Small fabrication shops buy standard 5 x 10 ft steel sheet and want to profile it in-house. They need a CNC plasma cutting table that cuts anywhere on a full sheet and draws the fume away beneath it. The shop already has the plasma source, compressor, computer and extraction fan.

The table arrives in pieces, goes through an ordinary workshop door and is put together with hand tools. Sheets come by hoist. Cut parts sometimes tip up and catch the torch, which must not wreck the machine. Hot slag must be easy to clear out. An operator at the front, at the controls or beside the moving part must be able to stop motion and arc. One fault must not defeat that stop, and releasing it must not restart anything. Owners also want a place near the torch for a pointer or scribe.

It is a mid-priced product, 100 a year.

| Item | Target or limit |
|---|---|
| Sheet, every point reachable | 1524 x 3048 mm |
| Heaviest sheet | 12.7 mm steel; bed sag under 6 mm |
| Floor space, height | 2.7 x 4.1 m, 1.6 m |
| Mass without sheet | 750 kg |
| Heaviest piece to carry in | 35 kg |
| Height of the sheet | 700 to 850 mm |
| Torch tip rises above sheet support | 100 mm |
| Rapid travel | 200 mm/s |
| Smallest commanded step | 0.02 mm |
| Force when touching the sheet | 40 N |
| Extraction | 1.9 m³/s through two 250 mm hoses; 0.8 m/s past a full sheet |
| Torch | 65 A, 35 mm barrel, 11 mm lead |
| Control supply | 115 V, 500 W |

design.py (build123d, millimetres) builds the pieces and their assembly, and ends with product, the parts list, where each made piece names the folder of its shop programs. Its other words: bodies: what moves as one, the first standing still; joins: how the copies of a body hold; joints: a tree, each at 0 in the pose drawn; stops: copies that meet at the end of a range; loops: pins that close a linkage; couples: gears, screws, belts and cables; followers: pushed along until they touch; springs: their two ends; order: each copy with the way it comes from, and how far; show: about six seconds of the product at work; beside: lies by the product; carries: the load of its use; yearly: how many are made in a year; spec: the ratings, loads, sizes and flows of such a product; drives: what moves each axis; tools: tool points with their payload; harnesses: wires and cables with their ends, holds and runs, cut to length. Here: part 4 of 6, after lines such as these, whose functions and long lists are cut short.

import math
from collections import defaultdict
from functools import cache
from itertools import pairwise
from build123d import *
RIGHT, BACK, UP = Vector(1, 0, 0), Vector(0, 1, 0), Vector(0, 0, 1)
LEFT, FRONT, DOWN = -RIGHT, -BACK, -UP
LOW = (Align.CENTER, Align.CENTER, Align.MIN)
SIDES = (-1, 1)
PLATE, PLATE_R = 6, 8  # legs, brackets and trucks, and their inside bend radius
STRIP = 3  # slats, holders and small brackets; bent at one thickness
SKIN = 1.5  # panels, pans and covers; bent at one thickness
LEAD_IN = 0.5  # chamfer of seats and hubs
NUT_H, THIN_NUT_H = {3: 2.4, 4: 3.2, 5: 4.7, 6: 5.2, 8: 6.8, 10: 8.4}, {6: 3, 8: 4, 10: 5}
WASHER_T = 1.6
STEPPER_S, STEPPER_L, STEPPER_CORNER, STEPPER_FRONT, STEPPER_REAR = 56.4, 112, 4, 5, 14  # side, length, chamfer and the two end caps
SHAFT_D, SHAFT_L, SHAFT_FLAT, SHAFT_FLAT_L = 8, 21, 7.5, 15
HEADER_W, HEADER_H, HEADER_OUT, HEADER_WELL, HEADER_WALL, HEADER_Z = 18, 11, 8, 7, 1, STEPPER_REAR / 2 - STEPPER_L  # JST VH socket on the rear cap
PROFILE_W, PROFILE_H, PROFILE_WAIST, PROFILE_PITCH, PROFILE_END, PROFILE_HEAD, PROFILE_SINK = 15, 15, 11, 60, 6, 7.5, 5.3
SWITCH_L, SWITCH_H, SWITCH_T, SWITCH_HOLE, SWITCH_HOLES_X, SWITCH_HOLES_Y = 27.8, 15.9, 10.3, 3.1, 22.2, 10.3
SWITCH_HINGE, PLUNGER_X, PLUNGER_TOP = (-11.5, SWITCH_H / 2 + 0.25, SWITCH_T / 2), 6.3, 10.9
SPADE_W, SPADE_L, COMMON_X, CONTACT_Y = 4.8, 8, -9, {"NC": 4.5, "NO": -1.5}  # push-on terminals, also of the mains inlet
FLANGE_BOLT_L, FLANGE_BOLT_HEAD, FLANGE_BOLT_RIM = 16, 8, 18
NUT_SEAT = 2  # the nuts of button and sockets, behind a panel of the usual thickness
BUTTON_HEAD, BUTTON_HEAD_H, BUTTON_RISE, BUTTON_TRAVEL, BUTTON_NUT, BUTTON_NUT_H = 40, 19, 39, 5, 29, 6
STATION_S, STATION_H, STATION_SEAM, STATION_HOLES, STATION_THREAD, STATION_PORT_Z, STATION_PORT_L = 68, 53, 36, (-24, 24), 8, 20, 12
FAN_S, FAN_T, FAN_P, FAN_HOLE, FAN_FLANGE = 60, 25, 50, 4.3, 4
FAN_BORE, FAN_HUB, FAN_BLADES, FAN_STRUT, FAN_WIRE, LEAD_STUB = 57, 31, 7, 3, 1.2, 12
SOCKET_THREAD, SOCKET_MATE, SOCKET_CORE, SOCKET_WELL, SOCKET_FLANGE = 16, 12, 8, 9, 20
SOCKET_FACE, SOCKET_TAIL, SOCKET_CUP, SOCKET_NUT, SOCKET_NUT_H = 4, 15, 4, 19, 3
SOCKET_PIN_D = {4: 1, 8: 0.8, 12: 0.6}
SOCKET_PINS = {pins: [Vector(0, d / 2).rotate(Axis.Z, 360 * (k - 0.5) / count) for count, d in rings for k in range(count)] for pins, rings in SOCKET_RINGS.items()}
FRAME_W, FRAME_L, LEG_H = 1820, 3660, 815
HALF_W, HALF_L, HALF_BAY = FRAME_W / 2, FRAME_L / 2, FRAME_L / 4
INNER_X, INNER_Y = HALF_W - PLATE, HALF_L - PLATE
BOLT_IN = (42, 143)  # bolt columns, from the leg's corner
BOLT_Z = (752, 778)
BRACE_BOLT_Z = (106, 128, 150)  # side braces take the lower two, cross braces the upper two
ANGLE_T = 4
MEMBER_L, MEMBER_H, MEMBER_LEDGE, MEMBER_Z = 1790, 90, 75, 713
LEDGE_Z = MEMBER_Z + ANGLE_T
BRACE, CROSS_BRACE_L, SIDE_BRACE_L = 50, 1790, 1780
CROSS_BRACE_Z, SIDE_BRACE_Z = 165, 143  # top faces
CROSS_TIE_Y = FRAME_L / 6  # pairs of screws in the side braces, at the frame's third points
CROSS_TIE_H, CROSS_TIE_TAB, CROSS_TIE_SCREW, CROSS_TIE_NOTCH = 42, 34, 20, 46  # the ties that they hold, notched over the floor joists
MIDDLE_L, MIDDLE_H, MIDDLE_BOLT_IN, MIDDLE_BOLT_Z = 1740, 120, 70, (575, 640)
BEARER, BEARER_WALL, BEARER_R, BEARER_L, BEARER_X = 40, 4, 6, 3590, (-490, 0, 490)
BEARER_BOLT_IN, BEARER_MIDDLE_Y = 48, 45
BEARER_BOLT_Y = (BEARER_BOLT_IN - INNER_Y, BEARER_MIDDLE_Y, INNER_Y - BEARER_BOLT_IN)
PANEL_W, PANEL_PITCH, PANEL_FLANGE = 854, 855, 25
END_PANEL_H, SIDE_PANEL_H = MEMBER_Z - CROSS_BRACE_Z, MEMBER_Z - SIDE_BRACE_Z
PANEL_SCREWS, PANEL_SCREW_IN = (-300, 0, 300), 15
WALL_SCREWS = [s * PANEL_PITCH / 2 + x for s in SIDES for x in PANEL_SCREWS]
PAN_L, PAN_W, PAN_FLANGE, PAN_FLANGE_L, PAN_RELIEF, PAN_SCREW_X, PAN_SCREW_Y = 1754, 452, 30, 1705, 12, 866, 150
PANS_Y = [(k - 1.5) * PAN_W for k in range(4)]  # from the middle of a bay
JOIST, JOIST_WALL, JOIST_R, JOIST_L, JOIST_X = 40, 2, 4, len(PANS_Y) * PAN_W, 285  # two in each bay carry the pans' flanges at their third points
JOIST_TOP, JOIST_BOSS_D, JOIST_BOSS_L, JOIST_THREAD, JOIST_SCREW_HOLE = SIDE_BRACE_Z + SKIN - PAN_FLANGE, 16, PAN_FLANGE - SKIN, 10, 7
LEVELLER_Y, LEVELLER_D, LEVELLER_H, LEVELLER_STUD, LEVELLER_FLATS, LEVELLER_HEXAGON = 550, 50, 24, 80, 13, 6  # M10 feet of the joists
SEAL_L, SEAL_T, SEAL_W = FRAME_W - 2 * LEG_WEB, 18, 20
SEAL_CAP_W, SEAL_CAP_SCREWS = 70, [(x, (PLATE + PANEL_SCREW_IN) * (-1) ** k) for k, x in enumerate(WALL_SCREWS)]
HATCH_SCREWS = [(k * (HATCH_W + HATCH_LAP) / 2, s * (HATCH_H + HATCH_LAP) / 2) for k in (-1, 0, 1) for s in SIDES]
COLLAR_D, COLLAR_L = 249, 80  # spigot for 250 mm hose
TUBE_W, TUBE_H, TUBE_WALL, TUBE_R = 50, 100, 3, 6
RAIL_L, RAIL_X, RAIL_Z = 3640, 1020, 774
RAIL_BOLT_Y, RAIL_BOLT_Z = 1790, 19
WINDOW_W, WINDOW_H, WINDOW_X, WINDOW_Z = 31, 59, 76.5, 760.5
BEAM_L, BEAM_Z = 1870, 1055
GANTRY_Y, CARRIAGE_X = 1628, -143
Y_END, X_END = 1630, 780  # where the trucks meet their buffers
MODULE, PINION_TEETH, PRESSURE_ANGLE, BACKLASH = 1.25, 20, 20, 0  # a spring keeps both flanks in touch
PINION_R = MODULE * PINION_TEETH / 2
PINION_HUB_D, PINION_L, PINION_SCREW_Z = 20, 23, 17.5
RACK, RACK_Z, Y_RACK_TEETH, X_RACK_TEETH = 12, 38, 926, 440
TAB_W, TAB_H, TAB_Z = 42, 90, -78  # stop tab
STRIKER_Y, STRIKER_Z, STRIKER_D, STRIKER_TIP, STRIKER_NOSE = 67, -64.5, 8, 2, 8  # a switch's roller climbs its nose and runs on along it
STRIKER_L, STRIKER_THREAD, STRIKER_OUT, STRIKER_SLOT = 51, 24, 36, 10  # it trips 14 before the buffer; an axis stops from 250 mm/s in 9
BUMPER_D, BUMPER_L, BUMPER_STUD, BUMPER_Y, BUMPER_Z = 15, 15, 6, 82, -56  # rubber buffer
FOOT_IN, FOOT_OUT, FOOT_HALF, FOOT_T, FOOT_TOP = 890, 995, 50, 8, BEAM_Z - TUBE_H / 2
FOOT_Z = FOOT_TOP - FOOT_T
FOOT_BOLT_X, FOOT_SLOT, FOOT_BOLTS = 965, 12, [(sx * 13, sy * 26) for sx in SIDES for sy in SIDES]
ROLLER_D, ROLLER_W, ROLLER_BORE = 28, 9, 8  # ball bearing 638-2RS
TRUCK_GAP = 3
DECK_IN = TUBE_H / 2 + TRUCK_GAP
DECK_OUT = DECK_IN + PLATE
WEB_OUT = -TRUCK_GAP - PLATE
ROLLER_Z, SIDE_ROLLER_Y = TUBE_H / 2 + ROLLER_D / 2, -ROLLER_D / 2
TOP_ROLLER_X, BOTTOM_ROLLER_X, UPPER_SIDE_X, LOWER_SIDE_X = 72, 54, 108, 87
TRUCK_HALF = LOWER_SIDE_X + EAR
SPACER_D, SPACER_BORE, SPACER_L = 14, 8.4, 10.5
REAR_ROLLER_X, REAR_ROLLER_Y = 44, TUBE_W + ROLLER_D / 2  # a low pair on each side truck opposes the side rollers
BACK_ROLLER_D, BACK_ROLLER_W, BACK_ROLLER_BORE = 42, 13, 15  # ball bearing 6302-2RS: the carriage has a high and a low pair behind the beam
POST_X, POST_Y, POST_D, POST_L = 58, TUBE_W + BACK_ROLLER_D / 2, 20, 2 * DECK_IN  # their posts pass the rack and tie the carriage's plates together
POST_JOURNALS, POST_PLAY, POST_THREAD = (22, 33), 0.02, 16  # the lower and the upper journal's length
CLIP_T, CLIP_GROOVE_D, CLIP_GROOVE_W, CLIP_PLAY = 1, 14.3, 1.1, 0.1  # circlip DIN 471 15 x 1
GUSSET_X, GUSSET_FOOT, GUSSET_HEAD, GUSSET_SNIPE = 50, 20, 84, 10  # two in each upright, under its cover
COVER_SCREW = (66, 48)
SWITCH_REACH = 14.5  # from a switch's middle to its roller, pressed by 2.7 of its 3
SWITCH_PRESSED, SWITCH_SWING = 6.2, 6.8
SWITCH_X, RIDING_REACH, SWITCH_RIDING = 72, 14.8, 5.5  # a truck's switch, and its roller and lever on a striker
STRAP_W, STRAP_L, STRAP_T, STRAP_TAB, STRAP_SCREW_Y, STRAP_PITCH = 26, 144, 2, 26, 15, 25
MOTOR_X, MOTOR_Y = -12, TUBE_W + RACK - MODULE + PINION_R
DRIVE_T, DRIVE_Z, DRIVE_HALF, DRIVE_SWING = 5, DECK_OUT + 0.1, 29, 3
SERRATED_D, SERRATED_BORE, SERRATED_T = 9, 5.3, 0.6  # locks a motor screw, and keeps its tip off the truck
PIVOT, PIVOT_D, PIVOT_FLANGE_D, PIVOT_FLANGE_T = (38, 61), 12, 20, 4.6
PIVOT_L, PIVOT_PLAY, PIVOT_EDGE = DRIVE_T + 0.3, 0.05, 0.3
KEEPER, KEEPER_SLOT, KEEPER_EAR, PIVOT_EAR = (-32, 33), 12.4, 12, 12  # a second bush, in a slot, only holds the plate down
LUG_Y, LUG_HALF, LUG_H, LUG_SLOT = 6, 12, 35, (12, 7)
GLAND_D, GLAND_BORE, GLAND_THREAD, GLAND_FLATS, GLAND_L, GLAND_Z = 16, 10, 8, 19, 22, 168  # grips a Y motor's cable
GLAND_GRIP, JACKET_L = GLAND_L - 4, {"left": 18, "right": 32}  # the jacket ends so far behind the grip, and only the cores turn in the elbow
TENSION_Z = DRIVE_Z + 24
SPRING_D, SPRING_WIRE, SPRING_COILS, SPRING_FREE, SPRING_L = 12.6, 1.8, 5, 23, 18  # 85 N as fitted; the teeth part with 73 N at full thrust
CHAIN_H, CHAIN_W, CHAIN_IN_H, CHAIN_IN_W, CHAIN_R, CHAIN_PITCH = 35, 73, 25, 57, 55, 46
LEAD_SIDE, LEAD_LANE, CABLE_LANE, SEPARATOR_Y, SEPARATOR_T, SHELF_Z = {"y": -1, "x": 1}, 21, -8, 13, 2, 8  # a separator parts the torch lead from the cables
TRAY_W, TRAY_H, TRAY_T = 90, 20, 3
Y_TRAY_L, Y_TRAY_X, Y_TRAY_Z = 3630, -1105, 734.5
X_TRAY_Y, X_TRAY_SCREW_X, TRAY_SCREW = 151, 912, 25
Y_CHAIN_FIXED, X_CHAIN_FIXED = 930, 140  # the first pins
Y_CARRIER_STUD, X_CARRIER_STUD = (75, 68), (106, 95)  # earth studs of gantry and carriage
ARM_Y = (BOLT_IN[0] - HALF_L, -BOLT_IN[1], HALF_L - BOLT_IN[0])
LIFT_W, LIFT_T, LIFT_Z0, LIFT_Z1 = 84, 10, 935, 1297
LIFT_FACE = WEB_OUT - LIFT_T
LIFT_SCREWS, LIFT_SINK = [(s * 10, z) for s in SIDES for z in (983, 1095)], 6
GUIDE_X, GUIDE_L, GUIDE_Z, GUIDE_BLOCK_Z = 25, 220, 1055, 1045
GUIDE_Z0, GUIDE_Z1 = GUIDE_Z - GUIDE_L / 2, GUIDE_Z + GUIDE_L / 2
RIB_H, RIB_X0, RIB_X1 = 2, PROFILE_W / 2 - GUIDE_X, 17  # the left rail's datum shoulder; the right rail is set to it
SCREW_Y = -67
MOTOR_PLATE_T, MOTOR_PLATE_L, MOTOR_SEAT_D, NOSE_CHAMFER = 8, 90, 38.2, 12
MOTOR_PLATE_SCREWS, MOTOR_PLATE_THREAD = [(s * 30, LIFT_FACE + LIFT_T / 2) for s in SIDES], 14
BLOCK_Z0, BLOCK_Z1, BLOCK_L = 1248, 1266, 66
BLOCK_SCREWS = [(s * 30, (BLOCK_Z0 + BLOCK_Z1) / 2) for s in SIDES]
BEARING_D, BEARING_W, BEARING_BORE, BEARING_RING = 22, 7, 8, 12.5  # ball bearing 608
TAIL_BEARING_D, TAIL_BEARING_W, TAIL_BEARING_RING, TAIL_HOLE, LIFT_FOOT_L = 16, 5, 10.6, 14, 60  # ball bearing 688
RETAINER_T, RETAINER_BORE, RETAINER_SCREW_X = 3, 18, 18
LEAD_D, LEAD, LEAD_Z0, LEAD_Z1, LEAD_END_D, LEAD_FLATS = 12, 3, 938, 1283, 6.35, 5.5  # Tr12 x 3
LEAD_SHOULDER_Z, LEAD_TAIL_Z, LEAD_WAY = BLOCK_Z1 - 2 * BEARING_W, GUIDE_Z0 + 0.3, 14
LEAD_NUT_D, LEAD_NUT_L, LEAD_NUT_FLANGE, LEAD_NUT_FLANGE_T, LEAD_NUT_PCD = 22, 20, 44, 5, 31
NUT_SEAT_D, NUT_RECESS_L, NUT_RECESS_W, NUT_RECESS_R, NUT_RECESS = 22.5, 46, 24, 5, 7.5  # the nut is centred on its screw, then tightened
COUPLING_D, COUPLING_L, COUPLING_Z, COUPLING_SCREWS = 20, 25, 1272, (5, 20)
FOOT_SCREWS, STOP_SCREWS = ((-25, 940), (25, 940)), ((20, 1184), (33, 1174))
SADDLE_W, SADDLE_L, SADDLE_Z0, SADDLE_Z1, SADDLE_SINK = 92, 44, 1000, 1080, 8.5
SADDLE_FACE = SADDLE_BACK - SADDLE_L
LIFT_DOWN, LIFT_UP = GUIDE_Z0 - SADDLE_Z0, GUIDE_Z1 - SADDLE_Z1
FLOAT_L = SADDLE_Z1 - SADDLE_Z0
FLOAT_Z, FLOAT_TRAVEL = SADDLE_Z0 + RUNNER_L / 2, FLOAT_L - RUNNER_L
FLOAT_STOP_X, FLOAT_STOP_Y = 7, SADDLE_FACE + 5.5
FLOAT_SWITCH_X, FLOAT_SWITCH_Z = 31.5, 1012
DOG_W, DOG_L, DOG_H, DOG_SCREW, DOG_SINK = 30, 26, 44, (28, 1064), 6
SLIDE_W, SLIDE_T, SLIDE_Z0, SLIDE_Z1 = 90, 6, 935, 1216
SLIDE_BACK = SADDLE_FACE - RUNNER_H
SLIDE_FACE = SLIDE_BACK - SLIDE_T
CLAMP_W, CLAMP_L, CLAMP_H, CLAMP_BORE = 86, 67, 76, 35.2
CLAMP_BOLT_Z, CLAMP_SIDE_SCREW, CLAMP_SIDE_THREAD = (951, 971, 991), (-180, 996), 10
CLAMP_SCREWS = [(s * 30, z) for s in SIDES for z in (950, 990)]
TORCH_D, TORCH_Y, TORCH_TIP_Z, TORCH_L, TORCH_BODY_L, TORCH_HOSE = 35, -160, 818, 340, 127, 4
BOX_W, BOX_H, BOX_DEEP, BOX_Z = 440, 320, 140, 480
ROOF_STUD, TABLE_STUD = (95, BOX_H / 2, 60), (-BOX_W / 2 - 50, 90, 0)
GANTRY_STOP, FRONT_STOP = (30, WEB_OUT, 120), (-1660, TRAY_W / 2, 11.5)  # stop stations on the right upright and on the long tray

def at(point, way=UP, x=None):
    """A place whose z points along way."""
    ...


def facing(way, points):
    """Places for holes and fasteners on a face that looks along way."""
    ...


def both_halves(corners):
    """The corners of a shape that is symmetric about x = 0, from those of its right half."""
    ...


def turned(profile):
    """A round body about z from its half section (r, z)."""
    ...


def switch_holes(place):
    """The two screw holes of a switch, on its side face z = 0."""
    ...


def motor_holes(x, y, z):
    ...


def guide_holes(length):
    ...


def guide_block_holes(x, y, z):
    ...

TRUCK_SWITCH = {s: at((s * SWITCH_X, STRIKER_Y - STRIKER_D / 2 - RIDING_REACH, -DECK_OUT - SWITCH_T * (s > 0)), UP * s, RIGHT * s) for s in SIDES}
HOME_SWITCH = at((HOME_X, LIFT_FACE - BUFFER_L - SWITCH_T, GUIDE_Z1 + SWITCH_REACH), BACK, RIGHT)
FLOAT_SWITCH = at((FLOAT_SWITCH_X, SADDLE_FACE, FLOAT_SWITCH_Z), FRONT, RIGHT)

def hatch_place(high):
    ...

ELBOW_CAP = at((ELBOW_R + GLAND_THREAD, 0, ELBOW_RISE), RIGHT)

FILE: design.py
def make_fan_leads():
    with BuildPart() as leads:
        with BuildSketch(Plane.XZ.offset(FAN_HUB / 2 - 1)):
            with Locations((0, FAN_WIRE / 2)), GridLocations(FAN_WIRE + 0.05, 0, 2, 1):
                Circle(FAN_WIRE / 2)
        extrude(amount=(FAN_S - FAN_HUB) / 2 + 1 + LEAD_STUB)
    return leads.part


def make_socket_shell():
    bore, rim = SOCKET_MATE / 2, SOCKET_FLANGE / 2
    return turned([(bore, -SOCKET_TAIL), (SOCKET_THREAD / 2, -SOCKET_TAIL), (SOCKET_THREAD / 2, 0), (rim, 0), (rim, SOCKET_FACE - LEAD_IN), (rim - LEAD_IN, SOCKET_FACE), (bore, SOCKET_FACE)])

def make_socket_insert(pins):
    foot, floor, top = SOCKET_MATE / 2, SOCKET_FACE - SOCKET_WELL, SOCKET_FACE - 0.5
    with BuildPart() as insert:
        add(turned([(0, -SOCKET_TAIL), (foot, -SOCKET_TAIL), (foot, floor), (SOCKET_CORE / 2, floor), (SOCKET_CORE / 2, top), (0, top)]))
        with Locations((0, SOCKET_CORE / 2, floor)):  # keyway of the coding
            Box(0.9, 0.7, SOCKET_WELL, align=LOW, mode=Mode.SUBTRACT)
        with Locations(*SOCKET_PINS[pins]):
            Hole(SOCKET_PIN_D[pins] / 2 + 0.2)
    return insert.part


def make_socket_contacts(pins):
    bore, cup, mouth = SOCKET_PIN_D[pins] / 2 + 0.02, -SOCKET_TAIL - SOCKET_CUP, SOCKET_FACE - 0.8
    with BuildPart() as contacts:
        with Locations(*SOCKET_PINS[pins]):
            with Locations((0, 0, cup)):
                Cylinder(SOCKET_PIN_D[pins] / 2 + 0.2, mouth - cup, align=LOW)
                Cylinder(bore, SOCKET_CUP - 0.8, align=LOW, mode=Mode.SUBTRACT)  # solder cup
            with Locations((0, 0, mouth)):
                Hole(bore, SOCKET_WELL)
    return contacts.part


def make_socket_nut():
    with BuildPart() as nut:
        with BuildSketch(Plane.XY.offset(-NUT_SEAT)):
            RegularPolygon(SOCKET_NUT / 2, 6, major_radius=False)
            Circle(SOCKET_THREAD / 2, mode=Mode.SUBTRACT)
        extrude(amount=-SOCKET_NUT_H)
    return nut.part


# ---------------------------------------------------------------- assembly: where each copy stands, in the order in which it is fitted

PLACES, BODIES = defaultdict(list), defaultdict(list, frame=[])
JOINS, JOINTS, STOPS, LOOPS, COUPLES, FOLLOWERS, SPRINGS, DRIVES = [], [], [], [], [], [], [], []
ENDS, HOLDS = {}, {}  # of the harnesses


def xyz(vector):
    return [round(v, 3) + 0.0 for v in Vector(vector)]


def spot(frame, point=(0, 0, 0)):
    return xyz((frame * Pos(point)).position)


def heading(frame, way=UP):
    return xyz((frame * Pos(way)).position - frame.position)


def within(frames, places):
    return [frame * place for frame in frames for place in places]


def fit(piece, places, body="frame"):
    """Enters copies of a piece at these places, and gives their names."""
    first = len(PLACES[piece]) + 1
    PLACES[piece] += places
    names = [f"{piece}-{first + k}" for k in range(len(places))]
    BODIES[body] += names
    return names


def put(names, way=UP, travel=100):
    return [{"put": names, "from": xyz(way), "travel": travel}]


def one_by_one(names, way=UP, travel=100):
    return [step for name in names for step in put([name], way, travel)]


def fasten(piece, places, travel, body="frame", way=UP, onward=()):
    """Fits copies that each come in along their own z, or another way in their own frame. onward: the further moves out of a shut-in place."""
    batches = defaultdict(list)
    for name, place in zip(fit(piece, places, body), places):
        batches[tuple(heading(place, way))].append(name)
    if onward:
        return [{"put": names, "path": [xyz(Vector(direction) * travel), *map(xyz, onward)]} for direction, names in batches.items()]
    return [step for direction, names in batches.items() for step in put(names, direction, travel)]


def locked(steps, mate):
    """The screws or nuts of these steps are set with thread locker."""
    join([name for step in steps for name in step["put"]], mate, "glue")
    return steps


def opposite(places, grip):
    """The places on the far side of what bolts at these places pass through."""
    return within(places, [at((0, 0, -grip), DOWN)])


def bolted(length, places, grip, screw_way=(), nut_way=()):
    """M8 button screws, each with a lock nut."""
    return fasten(f"Button screw M8x{length}", places, length + 5, onward=screw_way) + fasten("Lock nut M8", opposite(places, grip), length - grip + 5, onward=nut_way)


def group(name, steps, way, travel):
    return [{"group": name, "steps": steps}, *put(["@" + name], way, travel)]


def join(names, other, how):
    JOINS.extend([name, other, how] for name in names)


def joint(name, kind, on, moves, point, axis, **more):
    JOINTS.append({"name": name, "type": kind, "on": on, "moves": moves, "at": xyz(point), "axis": xyz(axis), **more})


def terminals(name, on, by, frame, pins, out, **more):
    """Enters the end of wires that each go to a terminal of their own."""
    middle = sum(map(Vector, pins.values()), Vector()) / len(pins)
    ENDS[name] = {"on": on, "by": by, "at": spot(frame, middle), "out": heading(frame, out), "pins": {pin: spot(frame, point) for pin, point in pins.items()}, **more}


# Frames of the walls (x along, y inward), of the guide tubes, and of the lift and the box
END_WALLS = [Pos(0, -INNER_Y), Pos(0, INNER_Y) * Rot(0, 0, 180)]
SIDE_WALLS = [Pos(sx * INNER_X, sy * HALF_BAY) * Rot(0, 0, sx * 90) for sx in SIDES for sy in SIDES]
MIDDLES = [Pos(s * HALF_W, 0) * Rot(0, 0, s * 90) for s in SIDES]
RAILS = {s: Pos(s * RAIL_X, 0, RAIL_Z) * Rot(0, 0, s * 90) for s in SIDES}
TRUCKS = {s: Pos(0, GANTRY_Y) * RAILS[s] for s in SIDES}
BEAM = Pos(0, GANTRY_Y, BEAM_Z)
CARRIAGE = Pos(CARRIAGE_X, 0) * BEAM
Y_TRAY, X_TRAY = Pos(Y_TRAY_X, 0, Y_TRAY_Z) * Rot(0, 0, 90), Pos(0, GANTRY_Y + X_TRAY_Y, FOOT_TOP)
CHAINS = {"y": Y_TRAY * Pos(Y_CHAIN_FIXED, 0, TRAY_T + CHAIN_H / 2) * Rot(0, 0, 180), "x": X_TRAY * Pos(X_CHAIN_FIXED, 0, TRAY_T + CHAIN_H / 2)}
LIFT = Pos(CARRIAGE_X, GANTRY_Y)
TORCH_PLACE = LIFT * Pos(0, TORCH_Y, TORCH_TIP_Z)
BOX = at((-INNER_X, HALF_BAY + PANEL_PITCH / 2, BOX_Z), LEFT)


def build_joist(place):
    """A floor joist with its welded bosses and nuts, on two feet that are turned down to the shop's floor and locked once the table is level."""
    tube = fit("Floor joist", [place * Pos(0, 0, JOIST_TOP - JOIST / 2)])
    feet = [place * Pos(0, s * LEVELLER_Y) for s in SIDES]
    seats = within(feet, [at((0, 0, JOIST_TOP - JOIST), DOWN)])
    bosses, nuts = fit("Joist boss", [place * Pos(0, y, JOIST_TOP) for y in PANS_Y]), fit("Nut M10", seats)
    join(bosses + nuts, tube[0], "weld")
    steps = [{"put": tube}, *put(bosses, UP, 20), *put(nuts, DOWN, 20), *fasten("Thin nut M10", within(seats, [Pos(0, 0, NUT_H[10])]), 20)]
    return group(tube[0].lower(), steps + put(fit("Levelling foot", feet), DOWN, LEVELLER_STUD), UP, LEG_H)


def build_base():
    """Legs, braces and floor."""
    grip = PLATE + ANGLE_T
    *corners, rear_left = [Pos(sx * HALF_W, sy * HALF_L) * Rot(0, 0, 90 * k) for k, (sx, sy) in enumerate(((-1, -1), (1, -1), (1, 1), (-1, 1)))]
    steps = [{"put": fit("Corner leg", corners) + fit("Cable leg", [rear_left])}]
    steps += put(fit("Middle leg right", MIDDLES)) + put(fit("Middle leg left", MIDDLES), UP, LEG_H + 10)
    for place in [Pos(s * JOIST_X, bay * HALF_BAY) for bay in SIDES for s in SIDES]:
        steps += build_joist(place)
    ties = fit("Cross tie", [Rot(0, 0, turn) * Pos(0, CROSS_TIE_Y - CROSS_TIE_SCREW) for turn in (0, 180)])
    sides = [fit("Side brace" if wall.position.X * wall.position.Y > 0 else "Mirrored side brace", [wall * Pos(0, 0, SIDE_BRACE_Z)])[0] for wall in SIDE_WALLS]
    steps += put(ties, UP, LEG_H) + put(sides, UP, LEG_H)
    steps += bolted(25, within(SIDE_WALLS, facing(BACK, [(s * (HALF_BAY - BOLT_IN[0]), ANGLE_T, z) for s in SIDES for z in BRACE_BOLT_Z[:2]])), grip)
    steps += bolted(20, [at((sx * INNER_X, sy * CROSS_TIE_Y, z), RIGHT * sx) for sx in SIDES for sy in SIDES for z in BRACE_BOLT_Z[:2]], ANGLE_T + STRIP)
    steps += fasten("Cross brace", within([*END_WALLS, Pos(0, PLATE), Pos(0, -PLATE) * Rot(0, 0, 180)], [Pos(0, 0, CROSS_BRACE_Z)]), LEG_H)
    for s in SIDES:
        x = s * (HALF_W - BOLT_IN[0])
        ways = {k: (LEFT * s * 100, FRONT * k * 100, UP * LEG_H) for k in SIDES}
        for k in SIDES:
            steps += bolted(25, facing(FRONT * k, [(x, k * (INNER_Y - ANGLE_T), z) for z in BRACE_BOLT_Z[1:]]), grip, ways[k])
        steps += bolted(30, facing(FRONT, [(x, -grip, z) for z in BRACE_BOLT_Z[1:]]), 2 * grip, ways[1], ways[-1])
    steps += put(fit("Floor seal", [Pos(0, 0, CROSS_BRACE_Z - SEAL_W / 2)]), UP, LEG_H)
    join(["Floor seal-1"], "Cross brace-3", "glue")
    steps += put(fit("Seal cap", [Pos(0, 0, CROSS_BRACE_Z)]), UP, LEG_H)
    steps += fasten("Button screw M5x8", [Pos(x, y, CROSS_BRACE_Z + SKIN) for x, y in SEAL_CAP_SCREWS], 20)
    for y in sorted(PANS_Y, key=abs, reverse=True):  # the outer pans slide under the cross braces
        pans = [Pos(0, bay * HALF_BAY + y, SIDE_BRACE_Z + SKIN) for bay in SIDES]
        slide = [xyz(FRONT * math.copysign(2 * BRACE, y))] if abs(y) > PAN_W else []
        steps.append({"put": fit("Floor pan", within(pans, [at((0, 0, 0), DOWN)])), "path": [*slide, xyz(UP * LEG_H)]})
    steps += fasten("Button screw M5x8", [place * at((sx * PAN_SCREW_X, sy * PAN_SCREW_Y, 0), DOWN) for place in PLACES["Floor pan"] for sx in SIDES for sy in SIDES], 20)
    steps += fasten("Button screw M5x8", within(PLACES["Joist boss"], [Pos(0, 0, PAN_FLANGE)]), 20)
    steps += put(fit("Middle member", [Pos(0, PLATE, MEMBER_Z - BEARER)]), UP, 300)
    return steps + bolted(30, facing(BACK, [(s * (HALF_W - MIDDLE_BOLT_IN), grip, z) for s in SIDES for z in MIDDLE_BOLT_Z]), grip + PLATE,
                          (BACK * 100, UP * 400), (UP * 400,))


def build_plenum():
    """Panels, upper members, brackets and bearers."""
    def panels(walls, high):
        return within(walls, facing(BACK, [(s * PANEL_PITCH / 2, 0, MEMBER_Z - high / 2) for s in SIDES]))

    front_duct, front_left, rear_left, rear_duct, *right = panels(SIDE_WALLS, SIDE_PANEL_H)
    steps, hatches = one_by_one(fit("End panel", panels(END_WALLS[:1], END_PANEL_H)) + fit("Side panel", right), UP, LEG_H), []
    for piece, places, high in (("End hatch panel", panels(END_WALLS[1:], END_PANEL_H), END_PANEL_H), ("Side hatch panel", [front_left], SIDE_PANEL_H)):
        for skin, hatch in zip(fit(piece, places), within(places, [hatch_place(high)])):
            hatches.append(hatch * at((0, 0, 0), DOWN))
            nuts = press_in("Clinch nut M6", [hatch * Pos(x, y, SKIN) for x, y in HATCH_SCREWS], skin, UP)
            steps += group(f"hatch panel {len(hatches)}", [{"put": [skin]}, *nuts], UP, LEG_H)
    steps += group("box panel", [{"put": fit("Box panel", [rear_left])}, *bonded("table stud", "Box panel-1", BOX * Pos(TABLE_STUD), SKIN, DOWN)], UP, LEG_H)
    for name, place in (("front duct", front_duct), ("rear duct", rear_duct)):
        skin, collar = fit("Duct panel", [place]), fit("Duct collar", [place * Pos(0, 0, 2 * SKIN - COLLAR_L)])
        join(collar, skin[0], "weld")  # stitched from outside
        steps += group(name, [{"put": skin}, *put(collar, LEFT, 20)], UP, LEG_H)
    for walls, z in ((END_WALLS, CROSS_BRACE_Z), (SIDE_WALLS, SIDE_BRACE_Z)):
        steps += fasten("Button screw M5x8", within(walls, facing(UP, [(x, PANEL_SCREW_IN, z + SKIN) for x in WALL_SCREWS])), 20)
    steps += put(fit("Bearer", [Pos(x, 0, MEMBER_Z - BEARER / 2) for x in BEARER_X]), UP, 200)
    steps += put(fit("End member", within(END_WALLS, [Pos(0, 0, MEMBER_Z)])) + fit("Side member", within(SIDE_WALLS, [Pos(0, 0, MEMBER_Z)])), UP, 150)
    for piece, s in (("Rail bracket right", 1), ("Rail bracket left", -1)):
        steps += fasten(piece, within(END_WALLS, [Pos(s * HALF_W, -PLATE, LEG_H)]), 100, way=FRONT)
    steps += put(fit("Tray arm", [Pos(-HALF_W, y) for y in ARM_Y]), LEFT, 50)
    steps += bolted(30, within(END_WALLS, facing(BACK, [(s * (HALF_W - u), ANGLE_T, z) for s in SIDES for u in BOLT_IN for z in BOLT_Z])), ANGLE_T + 2 * PLATE)
    side_bolts = [(sx, sy * y, z) for sx in SIDES for sy in SIDES for u in BOLT_IN for y in (u, HALF_L - u) for z in BOLT_Z if (y, z) != (BOLT_IN[0], BOLT_Z[1])]
    for arm in (False, True):
        places = [at((sx * (INNER_X - ANGLE_T), y, z), LEFT * sx) for sx, y, z in side_bolts if (sx < 0 and y in ARM_Y) == arm]
        steps += bolted(25, places, ANGLE_T + PLATE + STRIP * arm)
    for y in BEARER_BOLT_Y:
        places = facing(UP, [(x, y, MEMBER_Z if y == BEARER_MIDDLE_Y else LEDGE_Z) for x in BEARER_X])
        steps += bolted(55, places, BEARER + ANGLE_T, nut_way=((100, -150 if y > HALF_BAY else 150, 0), UP * 400))
    for wall in END_WALLS + SIDE_WALLS:
        places = within([wall], facing(DOWN, [(x, PANEL_SCREW_IN, MEMBER_Z - SKIN) for x in WALL_SCREWS]))
        steps += fasten("Button screw M5x8", places, 20, onward=(heading(wall, BACK * 150), UP * 400))
    return steps + fasten("Hatch cover", hatches, 30) + fasten("Button screw M6x8", within(hatches, [Pos(x, y, SKIN) for x, y in HATCH_SCREWS]), 15)


def weld_guide(tube, rack_piece, frame, end, body):
    """A guide tube with its rack and two stop tabs, stitch-welded. Gives the steps and the rack."""
    teeth = fit(rack_piece, [frame * Pos(0, TUBE_W, RACK_Z)], body)
    tabs = fit("Stop tab", [frame * at((s * (end + TRUCK_HALF + PLATE / 2) - PLATE / 2, TUBE_W, TAB_Z), RIGHT) for s in SIDES], body)
    join(teeth + tabs, tube, "weld")
    return [{"put": [tube]}, *put(teeth + tabs, heading(frame, BACK), 30)], teeth[0]


def fit_strikers(frame, end, body):
    """A striker between two nuts, and a buffer, in each stop tab of a guide tube. Gives the steps, and the strikers and buffers at -x and +x."""
    steps, strikers, buffers = [], {}, {}
    for s in SIDES:
        seat, pad = (frame * at((s * (end + TRUCK_HALF), y, z), LEFT * s) for y, z in ((STRIKER_Y, STRIKER_Z), (BUMPER_Y, BUMPER_Z)))
        pin, rubber = fit("Striker", [seat * Pos(0, 0, STRIKER_OUT - STRIKER_L)], body), fit("Buffer", [pad * Pos(0, 0, WASHER_T)], body)
        steps += fasten("Thin nut M6", [seat], 5, body) + put(pin, heading(seat), 25) + fasten("Thin nut M6", opposite([seat], PLATE), 12, body, onward=(DOWN * 40,))
        steps += put(fit("Buffer stud", [pad], body) + rubber, heading(pad), 15)
        strikers[s], buffers[s] = pin[0], rubber[0]
    return steps, strikers, buffers


def fit_station(name, place, sheet, length, body):
    """An emergency stop in its box, on two screws from behind a sheet."""
    case, head = fit("Stop station", [place], body), fit("Station head", [place * Pos(0, 0, STATION_H)], name)
    joint(name, "slide", body, name, spot(place, (0, 0, STATION_H + BUTTON_RISE)), heading(place, DOWN), range=[0, BUTTON_TRAVEL], holds_by=case + head)
    ENDS[name] = {"on": case[0], "by": "M12 4", "at": spot(place, (0, STATION_S / 2 + STATION_PORT_L, STATION_PORT_Z)), "out": heading(place, BACK)}
    screws = opposite([place * Pos(0, y) for y in STATION_HOLES], sheet)
    return put(case + head, heading(place), 30) + fasten(f"Button screw M4x{length}", screws, length + 5, body)


def fit_switch(name, frame, place, way, body, striker, pressed=0, closed="NC"):
    """A lever switch with two screws that come from way. pressed: how far its lever is down; closed: the contact that is wired."""
    case = fit("Switch body", [frame * place], body)
    lever = fit("Switch lever", [frame * place * Pos(SWITCH_HINGE) * Rot(0, 0, -pressed) * Pos(-Vector(SWITCH_HINGE))], name)
    joint(name, "hinge", body, name, spot(frame * place, SWITCH_HINGE), heading(frame * place, DOWN), range=[-pressed, SWITCH_SWING - pressed])
    FOLLOWERS.append({"joint": name, "between": [lever[0], striker], "toward": -1})
    tabs = {"COM": (COMMON_X, 3 - SWITCH_H / 2 - SPADE_L), closed: (SWITCH_L / 2 + SPADE_L - 3, CONTACT_Y[closed])}
    pins = {tab: spot(frame * place, (*point, SWITCH_T / 2)) for tab, point in tabs.items()}
    ENDS[name] = {"on": case[0], "by": "flag 4.8", "at": pins["COM"], "out": heading(frame, way), "pins": pins}
    rise = way * SWITCH_T * (Vector(heading(place)).dot(way) > 0)
    return put(case + lever, heading(frame, way), 30) + fasten("Cap screw M3x16", within([frame], facing(way, [p + rise for p in switch_holes(place)])), 20, body)


def fit_motor(name, place, turn, body, rotor):
    """A stepper, its shaft turned by so many degrees. Gives its caps, stator, socket and shaft."""
    case = [fit(piece, [place], body)[0] for piece in ("Motor caps", "Motor stator", "Motor socket")]
    ENDS[f"{name} motor"] = {"on": case[2], "by": "JST VH 4", "at": spot(place, (0, -STEPPER_S / 2 - HEADER_OUT, HEADER_Z)), "out": heading(place, FRONT),
                             "row": heading(place, RIGHT), "fitted_in_place": True, "keyed": "a marker sleeve with the axis's name"}
    return case + fit("Motor shaft", [place * Rot(0, 0, turn)], rotor)


def fit_rollers(places, length, packing, gap, way, body, onward=()):
    """Washers, spacers, rollers and nuts are held in from way, and the axle bolts go through them. onward: the further moves out of a shut-in place."""
    seat = PLATE + WASHER_T
    stack = (("Washer M8", PLATE), (packing, seat), ("Roller", seat + gap), ("Lock nut M8", seat + gap + ROLLER_W))
    way_in = {"path": [xyz(Vector(way) * 200), *onward]} if onward else {"from": xyz(way), "travel": 60}
    steps = [{"put": fit(piece, opposite(places, grip), body), **way_in} for piece, grip in stack] + fasten("Washer M8", places, length + 5, body)
    return steps + fasten(f"Hex bolt M8x{length}", within(places, [Pos(0, 0, WASHER_T)]), length + 5, body)


def build_truck(name, web_piece, frame, body, strikers, switches, home=0):
    """A welded truck with eight rollers and its switches, pushed onto the tube from the guided side. home: the end whose striker it stands on."""
    web = fit(web_piece, [frame], body)
    decks = fit("Truck top plate", [frame * Pos(0, 0, DECK_IN)], body) + fit("Truck bottom plate", [frame * Pos(0, 0, -DECK_OUT)], body)
    join(decks, web[0], "weld")  # fillets on the faces away from the tube
    steps = [{"put": web}, *put(decks, heading(frame, BACK), 50)]
    if web_piece == "Upright":
        gussets = fit("Gusset", [frame * at((s * GUSSET_X - PLATE / 2, -TRUCK_GAP, DECK_OUT), RIGHT) for s in SIDES], body)
        for plate in (web[0], decks[0]):
            join(gussets, plate, "weld")  # fillets on their inner faces, clear of the cover
        steps += put(gussets, heading(frame, BACK), 120)
    for k, roller_x, side_x in ((1, TOP_ROLLER_X, UPPER_SIDE_X), (-1, BOTTOM_ROLLER_X, LOWER_SIDE_X)):
        carrying = within([frame], facing(FRONT, [(s * roller_x, WEB_OUT, k * ROLLER_Z) for s in SIDES]))
        steering = within([frame], facing(UP * k, [(s * side_x, SIDE_ROLLER_Y, k * DECK_OUT) for s in SIDES]))
        steps += fit_rollers(carrying, 40, "Roller spacer", SPACER_L, UP * k, body) + fit_rollers(steering, 35, "Nut M8", NUT_H[8], heading(frame, FRONT), body)
    for s, switch in switches.items():
        steps += fit_switch(switch, frame, TRUCK_SWITCH[s], DOWN, body, strikers[s], SWITCH_RIDING * (s == home))
    return group(f"{name} truck", steps, heading(frame, FRONT), 150), decks[1]


def build_post(name, place):
    """A post with its two rollers, pushed in between the carriage's plates from behind and screwed to both."""
    ends = within([place], [at((0, 0, 0), DOWN), at((0, 0, POST_L))])
    steps = [{"put": fit("Roller post", [place], "carriage")}]
    for end, journal in zip(ends, POST_JOURNALS):
        steps += fasten("Back roller", [end * Pos(0, 0, -journal)], journal + 5, "carriage")
        steps += fasten("Circlip 15", [end * Pos(0, 0, BACK_ROLLER_W + CLIP_PLAY - journal) * Rot(0, 0, 90)], journal, "carriage")
        join(steps[-1]["put"], steps[0]["put"][0], "snap")
    return group(name, steps, BACK, 80) + locked(fasten("Button screw M8x20", within(ends, [Pos(0, 0, PLATE)]), 25, "carriage"), steps[0]["put"][0])


def build_drive(name, frame, body, axis, along, sense, teeth, leads):
    """A motor and pinion on a plate that a spring swings into the rack.
    along: the truck's place on its tube; sense: which way the axis runs along it; leads: how far the motor's case is turned."""
    def over(parts, rise):
        return {"put": parts, "path": [xyz(UP * rise), heading(frame, BACK * 150)]}

    arm, rotor = f"{name} drive plate", f"{name} pinion"
    mesh = -math.degrees((along + MOTOR_X) / PINION_R) % (360 / PINION_TEETH)
    face, wheel = DRIVE_Z + DRIVE_T, frame * Pos(MOTOR_X, MOTOR_Y, RACK_Z) * Rot(0, 0, mesh)
    plate = fit("Drive plate", [frame * Pos(0, 0, DRIVE_Z)], arm)
    motor = fit_motor(name, frame * at((MOTOR_X, MOTOR_Y, face), DOWN, LEFT) * Rot(0, 0, leads), -mesh - leads, arm, rotor)
    pinion = fit("Pinion", [wheel], rotor)
    seats = within([frame], facing(UP, motor_holes(MOTOR_X, MOTOR_Y, face + STEPPER_FRONT)))
    unit = [{"put": plate}, *put(motor, UP, 40), *fasten("Serrated washer M5", seats, 125, arm),
            *fasten("Cap screw M5x10", within(seats, [Pos(0, 0, SERRATED_T)]), 125, arm), *put(pinion, DOWN, 30)]
    for way, shaft in ((BACK, SHAFT_FLAT - SHAFT_D / 2), (RIGHT, SHAFT_D / 2)):
        unit += locked(fasten("Set screw M4x6", [wheel * at(way * (shaft + 6) + UP * PINION_SCREW_Z, way)], 15, rotor), pinion[0])
    steps = [{"group": f"{name} drive", "steps": unit}, over([f"@{name} drive"], 30)]
    pins = [frame * Pos(*point, DECK_OUT) for point in (PIVOT, KEEPER)]
    bushes = fit("Pivot bush", pins, body)
    screws = fit("Cap screw M6x16", within(pins, [Pos(0, 0, PIVOT_L + PIVOT_FLANGE_T)]), body)
    steps += [over([copy], rise) for pair, rise in zip(zip(bushes, screws), (20, 128)) for copy in pair]
    seat = frame * at((MOTOR_X, LUG_Y + DRIVE_T, TENSION_Z), BACK)
    screw, spring = [frame * at((MOTOR_X, WEB_OUT, TENSION_Z), FRONT)], fit("Drive spring", [seat], body)
    steps += [over(parts, STEPPER_L) for parts in (fit("Thin nut M6", opposite(screw, PLATE), body) + spring, fit("Washer M6", [seat * Pos(0, 0, SPRING_L)], body),
                                                   fit("Lock nut M6", [seat * Pos(0, 0, SPRING_L + WASHER_T)], body))]
    steps += fasten("Countersunk screw M6x50", screw, 55, body)
    joint(f"{name} mesh", "hinge", body, arm, spot(frame, (*PIVOT, DRIVE_Z + DRIVE_T / 2)), DOWN, range=[0, DRIVE_SWING])
    STOPS.append({"joint": f"{name} mesh", "at": 0, "between": [pinion[0], teeth]})  # the rack alone takes the spring's force
    joint(rotor, "hinge", arm, rotor, spot(frame, (MOTOR_X, MOTOR_Y, RACK_Z + RACK / 2)), DOWN * sense)
    SPRINGS.append({"copy": spring[0], "from": [body, spot(seat, (0, 0, SPRING_L))], "to": [arm, spot(seat)]})
    COUPLES.append({"follows": rotor, "drive": axis, "ratio": math.degrees(1 / PINION_R), "between": [pinion[0], teeth]})
    return steps, [motor[0], motor[3]]


def fit_carrier(piece, place, stud, out, body):
    """A chain's carrier, with the stud that earths its body."""
    carrier = fit(piece, [place], body)
    return group(f"{body} carrier", [{"put": carrier}, *bonded(f"{body} stud", carrier[0], place * Pos(*stud, STRIP), STRIP, out, body)], UP, 120)


def build_y_axis():
    """Rails, side trucks and their drives."""
    steps, motors = [], []
    joint("y axis", "slide", "frame", "gantry", (0, GANTRY_Y, RAIL_Z), BACK, range=[-Y_END - GANTRY_Y, Y_END - GANTRY_Y])
    for s, name, switches in ((-1, "left", {-1: "left home switch"}), (1, "right", {1: "right home switch", -1: "front limit switch"})):
        frame, truck = RAILS[s], TRUCKS[s]
        rail = fit("Rail", [frame])[0]
        welding, teeth = weld_guide(rail, "Y rack", frame, Y_END, "frame")
        stays = facing(LEFT * s, [(s * (INNER_X - ANGLE_T), k * BOLT_IN[0], BOLT_Z[1]) for k in SIDES])
        bosses = fit("Rail boss", within([frame], facing(BACK, [(k * BOLT_IN[0], TUBE_W, BOLT_Z[1] - RAIL_Z) for k in SIDES])))
        join(bosses, rail, "weld")
        setting, strikers, buffers = fit_strikers(frame, Y_END, "frame")
        steps += group(f"{name} rail", welding + put(bosses, LEFT * s, 30) + setting, UP, 150)
        ends = within([frame], facing(FRONT, [(k * RAIL_BOLT_Y, -PLATE, 0) for k in SIDES]))
        bolts = within(ends, [Pos(0, k * RAIL_BOLT_Z, STRIP) for k in SIDES])
        steps += fasten("Rail washer plate", ends, 20) + fasten("Button screw M8x25", bolts, 30)
        for place in opposite(bolts, STRIP + PLATE + TUBE_WALL):  # the nuts go in through the bracket's window
            _, y, z = place.position
            steps.append({"put": fit("Lock nut M8", [place]), "path": [xyz(LEFT * s * 25), xyz(UP * (WINDOW_Z - z)), xyz(BACK * math.copysign(80, y))]})
        steps += put(fit("Rail stay", opposite(stays, ANGLE_T + PLATE)), UP, 60) + fasten("Button screw M8x65", stays, 70)
        mounting, deck = build_truck(name, "Upright", truck, "gantry", strikers, switches, s)
        for x in (s * REAR_ROLLER_X, -s * REAR_ROLLER_X):
            mounting += fit_rollers([truck * at((x, REAR_ROLLER_Y, -DECK_OUT), DOWN)], 35, "Nut M8", NUT_H[8], FRONT, "gantry", [heading(truck, BACK * 20), xyz(UP * 200)])
        STOPS.extend({"joint": "y axis", "at": k * Y_END - GANTRY_Y, "between": [deck, buffers[k * s]]} for k in SIDES)
        driving, motor = build_drive(name, truck, "gantry", "y axis", s * GANTRY_Y, s, teeth, -90)
        motors.append(motor)
        gland = truck * at((MOTOR_X, WEB_OUT, GLAND_Z), FRONT, RIGHT * s)
        kind, cap = ("Elbow gland", gland * ELBOW_CAP) if name == "left" else ("Cable gland", gland)
        driving += put(fit(kind, [gland], "gantry"), heading(gland), 20)
        HOLDS[f"{name} gland"] = {"by": driving[-1]["put"][0], "at": spot(cap, (0, 0, GLAND_GRIP)), "along": heading(cap)}
        ENDS[f"{name} cores"] = {"by": "strip", "at": spot(cap, (0, 0, GLAND_GRIP - JACKET_L[name])), "along": heading(cap, DOWN), "body": "gantry"}
        if name == "right":
            mounting += fit_station("gantry stop", truck * at(GANTRY_STOP, FRONT), PLATE, 12, "gantry")
        steps += mounting + driving
    # Two slaved motors, each 1.25 N m running and 2.5 N m at a start on a pitch radius of 12.5
    DRIVES.extend({"joint": "y axis", "by": motor, "rated": 100, "peak": 200, "speed": 250, "brake": False} for motor in motors)
    return steps


def build_x_axis():
    """Beam, carriage and its drive."""
    truck = CARRIAGE
    joint("x axis", "slide", "gantry", "carriage", spot(truck, (0, TUBE_W / 2, 0)), RIGHT, range=[-X_END - CARRIAGE_X, X_END - CARRIAGE_X])
    beam = fit("Beam", [BEAM], "gantry")[0]
    welding, teeth = weld_guide(beam, "X rack", BEAM, X_END, "gantry")
    feet = fit("Beam foot", [at((-BEAM_L / 2, GANTRY_Y, FOOT_TOP), DOWN, LEFT), Pos(BEAM_L / 2, GANTRY_Y, FOOT_Z)], "gantry")
    join(feet, beam, "weld")
    setting, strikers, buffers = fit_strikers(BEAM, X_END, "gantry")
    steps = group("beam", welding + put(feet, DOWN, 30) + setting, UP, 100)
    steps += fit_carrier("Y chain carrier", Pos(-FOOT_BOLT_X, GANTRY_Y, FOOT_TOP) * Rot(0, 0, 90), Y_CARRIER_STUD, BACK, "gantry")
    for s, grip in ((-1, PLATE + FOOT_T + STRIP), (1, PLATE + FOOT_T)):
        seats = facing(UP, [(s * FOOT_BOLT_X + x, GANTRY_Y + y, FOOT_Z - PLATE + grip) for x, y in FOOT_BOLTS])
        steps += fasten("Button screw M8x30", seats, 35, "gantry") + fasten("Lock nut M8", opposite(seats, grip), 18, "gantry", onward=(LEFT * s * 120,))
        steps += fasten("Motor cover", [TRUCKS[s] * Pos(0, 0, DECK_OUT)], 120, "gantry", BACK)
        screws = within([TRUCKS[s]], facing(UP, [(*p, DECK_OUT + SKIN) for p in both_halves([COVER_SCREW])]))
        steps += fasten("Button screw M5x8", screws, 20, "gantry", onward=(LEFT * s * 150,))

    mounting, deck = build_truck("x", "Carriage plate", truck, "carriage", strikers, {-1: "x home switch", 1: "x limit switch"})
    STOPS.extend({"joint": "x axis", "at": k * X_END - CARRIAGE_X, "between": [deck, buffers[k]]} for k in SIDES)
    steps += mounting
    for s, side in zip(SIDES, ("left", "right")):
        steps += build_post(f"{side} post", truck * Pos(s * POST_X, POST_Y, -DECK_IN))
    driving, motor = build_drive("x", truck, "carriage", "x axis", CARRIAGE_X, 1, teeth, 180)
    DRIVES.append({"joint": "x axis", "by": motor, "rated": 100, "peak": 200, "speed": 250, "brake": False})
    steps += driving + put(fit("Slotted strap", [truck * Pos(LOWER_SIDE_X, 0, -DECK_OUT)], "carriage"), DOWN, 20)
    return steps + fasten("Button screw M5x8", [truck * at((LOWER_SIDE_X, STRAP_SCREW_Y, -DECK_OUT - STRAP_T), DOWN)], 20, "carriage")

def build_lift():
    """The Z slide, built aside; then the floating slide and the torch."""
    def level(z):
        return [LIFT * Pos(0, 0, z)]

    def on_screw(*heights):
        return [LIFT * Pos(0, SCREW_Y, z) for z in heights]

    def screws(piece, way, points, travel, body="carriage"):
        return fasten(piece, within([LIFT], facing(way, points)), travel, body)

    def from_behind(points):
        return screws("Cap screw M4x20", BACK, [(x, WEB_OUT, z) for x, z in points], 25)

    def guides(points):
        return [LIFT * at(p, FRONT, UP) for p in points]

    joint("z axis", "slide", "carriage", "saddle", spot(LIFT, (0, LIFT_FACE, GUIDE_BLOCK_Z)), UP, range=[LIFT_DOWN, LIFT_UP])
    joint("z screw", "hinge", "carriage", "z screw", spot(LIFT, (0, SCREW_Y, BLOCK_Z1)), UP)
    joint("float", "slide", "saddle", "torch", spot(LIFT, (0, SADDLE_FACE, FLOAT_Z)), UP, range=[0, round(FLOAT_TRAVEL, 1)], holds_by="load")
    rail_seat, motor_z = PROFILE_H - PROFILE_SINK, LIFT_Z1 + MOTOR_PLATE_T

    saddle = [{"put": fit("Lift saddle", level(SADDLE_Z0), "saddle")}, *put(fit("Lead nut", on_screw(SADDLE_Z0 + NUT_RECESS), "saddle"), DOWN, 35)]
    saddle += screws("Button screw M4x12", DOWN, [(s * LEAD_NUT_PCD / 2, SCREW_Y, SADDLE_Z0 + NUT_RECESS - LEAD_NUT_FLANGE_T) for s in SIDES], 20, "saddle")
    saddle += screws("Grease nipple", LEFT, [(-SADDLE_W / 2, SCREW_Y, GUIDE_BLOCK_Z)], 15, "saddle")
    unit = [{"put": fit("Lift base", level(LIFT_Z0), "carriage")}]
    unit += put(fit("Lift rail", guides([(s * GUIDE_X, LIFT_FACE, GUIDE_Z) for s in SIDES]), "carriage"), FRONT, 30)
    unit += screws("Cap screw M4x16", FRONT, [(s * GUIDE_X, LIFT_FACE - rail_seat, GUIDE_Z + z) for s in SIDES for z in guide_holes(GUIDE_L)], 30)
    unit += put(fit("Lift guide block", guides([(s * GUIDE_X, LIFT_FACE, GUIDE_BLOCK_Z) for s in SIDES]), "saddle"), DOWN, 150)
    unit += group("saddle", saddle, FRONT, 50)
    unit += screws("Cap screw M4x40", FRONT, [p for s in SIDES for p in guide_block_holes(s * GUIDE_X, SADDLE_FACE + SADDLE_SINK, GUIDE_BLOCK_Z)], 55, "saddle")
    unit += put(fit("Lift stop", level(GUIDE_Z1), "carriage") + fit("Bearing block", level(BLOCK_Z0), "carriage"), FRONT, 100)
    unit += from_behind([*STOP_SCREWS, *BLOCK_SCREWS]) + fit_switch("z home switch", LIFT, HOME_SWITCH, FRONT, "carriage", "Lift saddle-1")
    for place in on_screw(LEAD_SHOULDER_Z, LEAD_SHOULDER_Z + BEARING_W):
        unit += put(fit("Bearing outer ring", [place], "carriage") + fit("Bearing inner ring", [place], "z screw"), UP, 50)
    unit += put(fit("Lead screw", on_screw(LEAD_SHOULDER_Z), "z screw"), DOWN, 360) + locked(fasten("Thin nut M8", on_screw(BLOCK_Z1), 35, "z screw"), "Lead screw-1")
    unit += put(fit("Bearing retainer", on_screw(BLOCK_Z1), "carriage"), UP, 40)
    unit += screws("Button screw M3x8", UP, [(s * RETAINER_SCREW_X, SCREW_Y, BLOCK_Z1 + RETAINER_T) for s in SIDES], 15)
    tail = on_screw(GUIDE_Z0 - TAIL_BEARING_W)
    unit += put(fit("Tail bearing outer ring", tail, "carriage") + fit("Tail bearing inner ring", tail, "z screw"), DOWN, 20)
    join(["Tail bearing inner ring-1"], "Lead screw-1", "press")  # journal k5
    unit += put(fit("Lift foot", level(LIFT_Z0), "carriage"), DOWN, 30) + from_behind(FOOT_SCREWS)
    coupling = on_screw(COUPLING_Z)[0] * Rot(0, 0, 180)
    unit += put(fit("Coupling", [coupling], "z screw"), UP, 30) + put(fit("Motor plate", level(LIFT_Z1), "carriage"), UP, 20)
    unit += screws("Cap screw M4x20", UP, [(x, y, motor_z) for x, y in MOTOR_PLATE_SCREWS], 25)
    motor = fit_motor("z", LIFT * at((0, SCREW_Y, motor_z), DOWN, RIGHT), 0, "carriage", "z screw")
    unit += put(motor, UP, 40) + screws("Cap screw M5x12", UP, motor_holes(0, SCREW_Y, motor_z + STEPPER_FRONT), 125)
    set_screws = [coupling * at((0, r + 6, z), BACK) for r, z in zip((LEAD_FLATS / 2, SHAFT_FLAT - SHAFT_D / 2), COUPLING_SCREWS)]
    unit += locked(fasten("Set screw M4x6", set_screws, 30, "z screw"), "Coupling-1")
    unit += put(fit("Float rail", guides([(0, SADDLE_FACE, SADDLE_Z0 + FLOAT_L / 2)]), "saddle"), FRONT, 30)
    unit += screws("Cap screw M4x16", FRONT, [(0, SADDLE_FACE - rail_seat, SADDLE_Z0 + FLOAT_L / 2 + z) for z in guide_holes(FLOAT_L)], 30, "saddle")
    unit += put(fit("Float guide block", guides([(0, SADDLE_FACE, FLOAT_Z)]), "torch"), DOWN, 130)
    unit += put(fit("Float stop", [LIFT * Pos(0, FLOAT_STOP_Y, z) for z in (SADDLE_Z0 - RETAINER_T, SADDLE_Z1)], "saddle"), FRONT, 50)
    for way, z in ((DOWN, SADDLE_Z0 - RETAINER_T), (UP, SADDLE_Z1 + RETAINER_T)):
        unit += screws("Button screw M3x8", way, [(s * FLOAT_STOP_X, FLOAT_STOP_Y, z) for s in SIDES], 15, "saddle")
    unit += fit_switch("float switch", LIFT, FLOAT_SWITCH, FRONT, "saddle", "Switch dog-1", SWITCH_PRESSED, "NO")
    ENDS["float switch"].update(by="solder", out=xyz(DOWN))  # its wires leave downward, clear of the slide plate
    steps = group("lift", unit, FRONT, 100) + screws("Cap screw M6x12", FRONT, [(x, LIFT_FACE - RIB_H + LIFT_SINK, z) for x, z in LIFT_SCREWS], 25)

    slide = [{"put": fit("Slide plate", level(SLIDE_Z0), "torch")}, *put(fit("Torch block", level(SLIDE_Z0), "torch"), FRONT, 30)]
    slide += screws("Cap screw M6x16", BACK, [(x, SLIDE_BACK, z) for x, z in CLAMP_SCREWS], 25, "torch")
    slide += put(fit("Switch dog", level(FLOAT_SWITCH_Z + SWITCH_REACH), "torch"), BACK, 30)
    slide += screws("Cap screw M5x25", BACK, [(DOG_SCREW[0], SLIDE_BACK + DOG_L - DOG_SINK, DOG_SCREW[1])], 35, "torch")
    slide += screws("Button screw M5x8", RIGHT, [(CLAMP_W / 2, *CLAMP_SIDE_SCREW)], 15, "torch")
    steps += group("slide", slide, FRONT, 60) + screws("Countersunk screw M4x10", FRONT, guide_block_holes(0, SLIDE_FACE, FLOAT_Z), 20, "torch")
    torch = [fit(f"Torch {part}", [TORCH_PLACE], "torch")[0] for part in ("body", "sleeve", "boot", "lead end", "electrode", "swirl ring", "nozzle", "cap", "shield")]
    steps += put(torch, UP, 220) + screws("Torch bolt", FRONT, [(0, TORCH_Y - TORCH_D / 2 - FLANGE_BOLT_L, z) for z in CLAMP_BOLT_Z], 25, "torch")

    STOPS.extend([{"joint": "z axis", "at": LIFT_DOWN, "between": ["Lift saddle-1", "Lift foot-1"]}, {"joint": "z axis", "at": LIFT_UP, "between": ["Lift saddle-1", "Lift stop-1"]},
                  {"joint": "float", "at": 0, "between": ["Float guide block-1", "Float stop-1"]}, {"joint": "float", "at": round(FLOAT_TRAVEL, 1), "between": ["Float guide block-1", "Float stop-2"]}])
    COUPLES.append({"follows": "z screw", "drive": "z axis", "ratio": -360 / LEAD, "between": ["Lead screw-1", "Lead nut-1"], "unit": True})
    # 0.8 N m at 800 rpm on a lead of 3 at an efficiency of 0.3; the screw locks itself
    DRIVES.append({"joint": "z axis", "by": [motor[0], motor[3]], "rated": 500, "peak": 1000, "speed": 40, "brake": False})
    return steps


def lanes(axis):
    """Where the cables and the torch lead lie across a chain."""
    return {axis: LEAD_SIDE[axis] * CABLE_LANE, f"{axis} lead": LEAD_SIDE[axis] * LEAD_LANE}
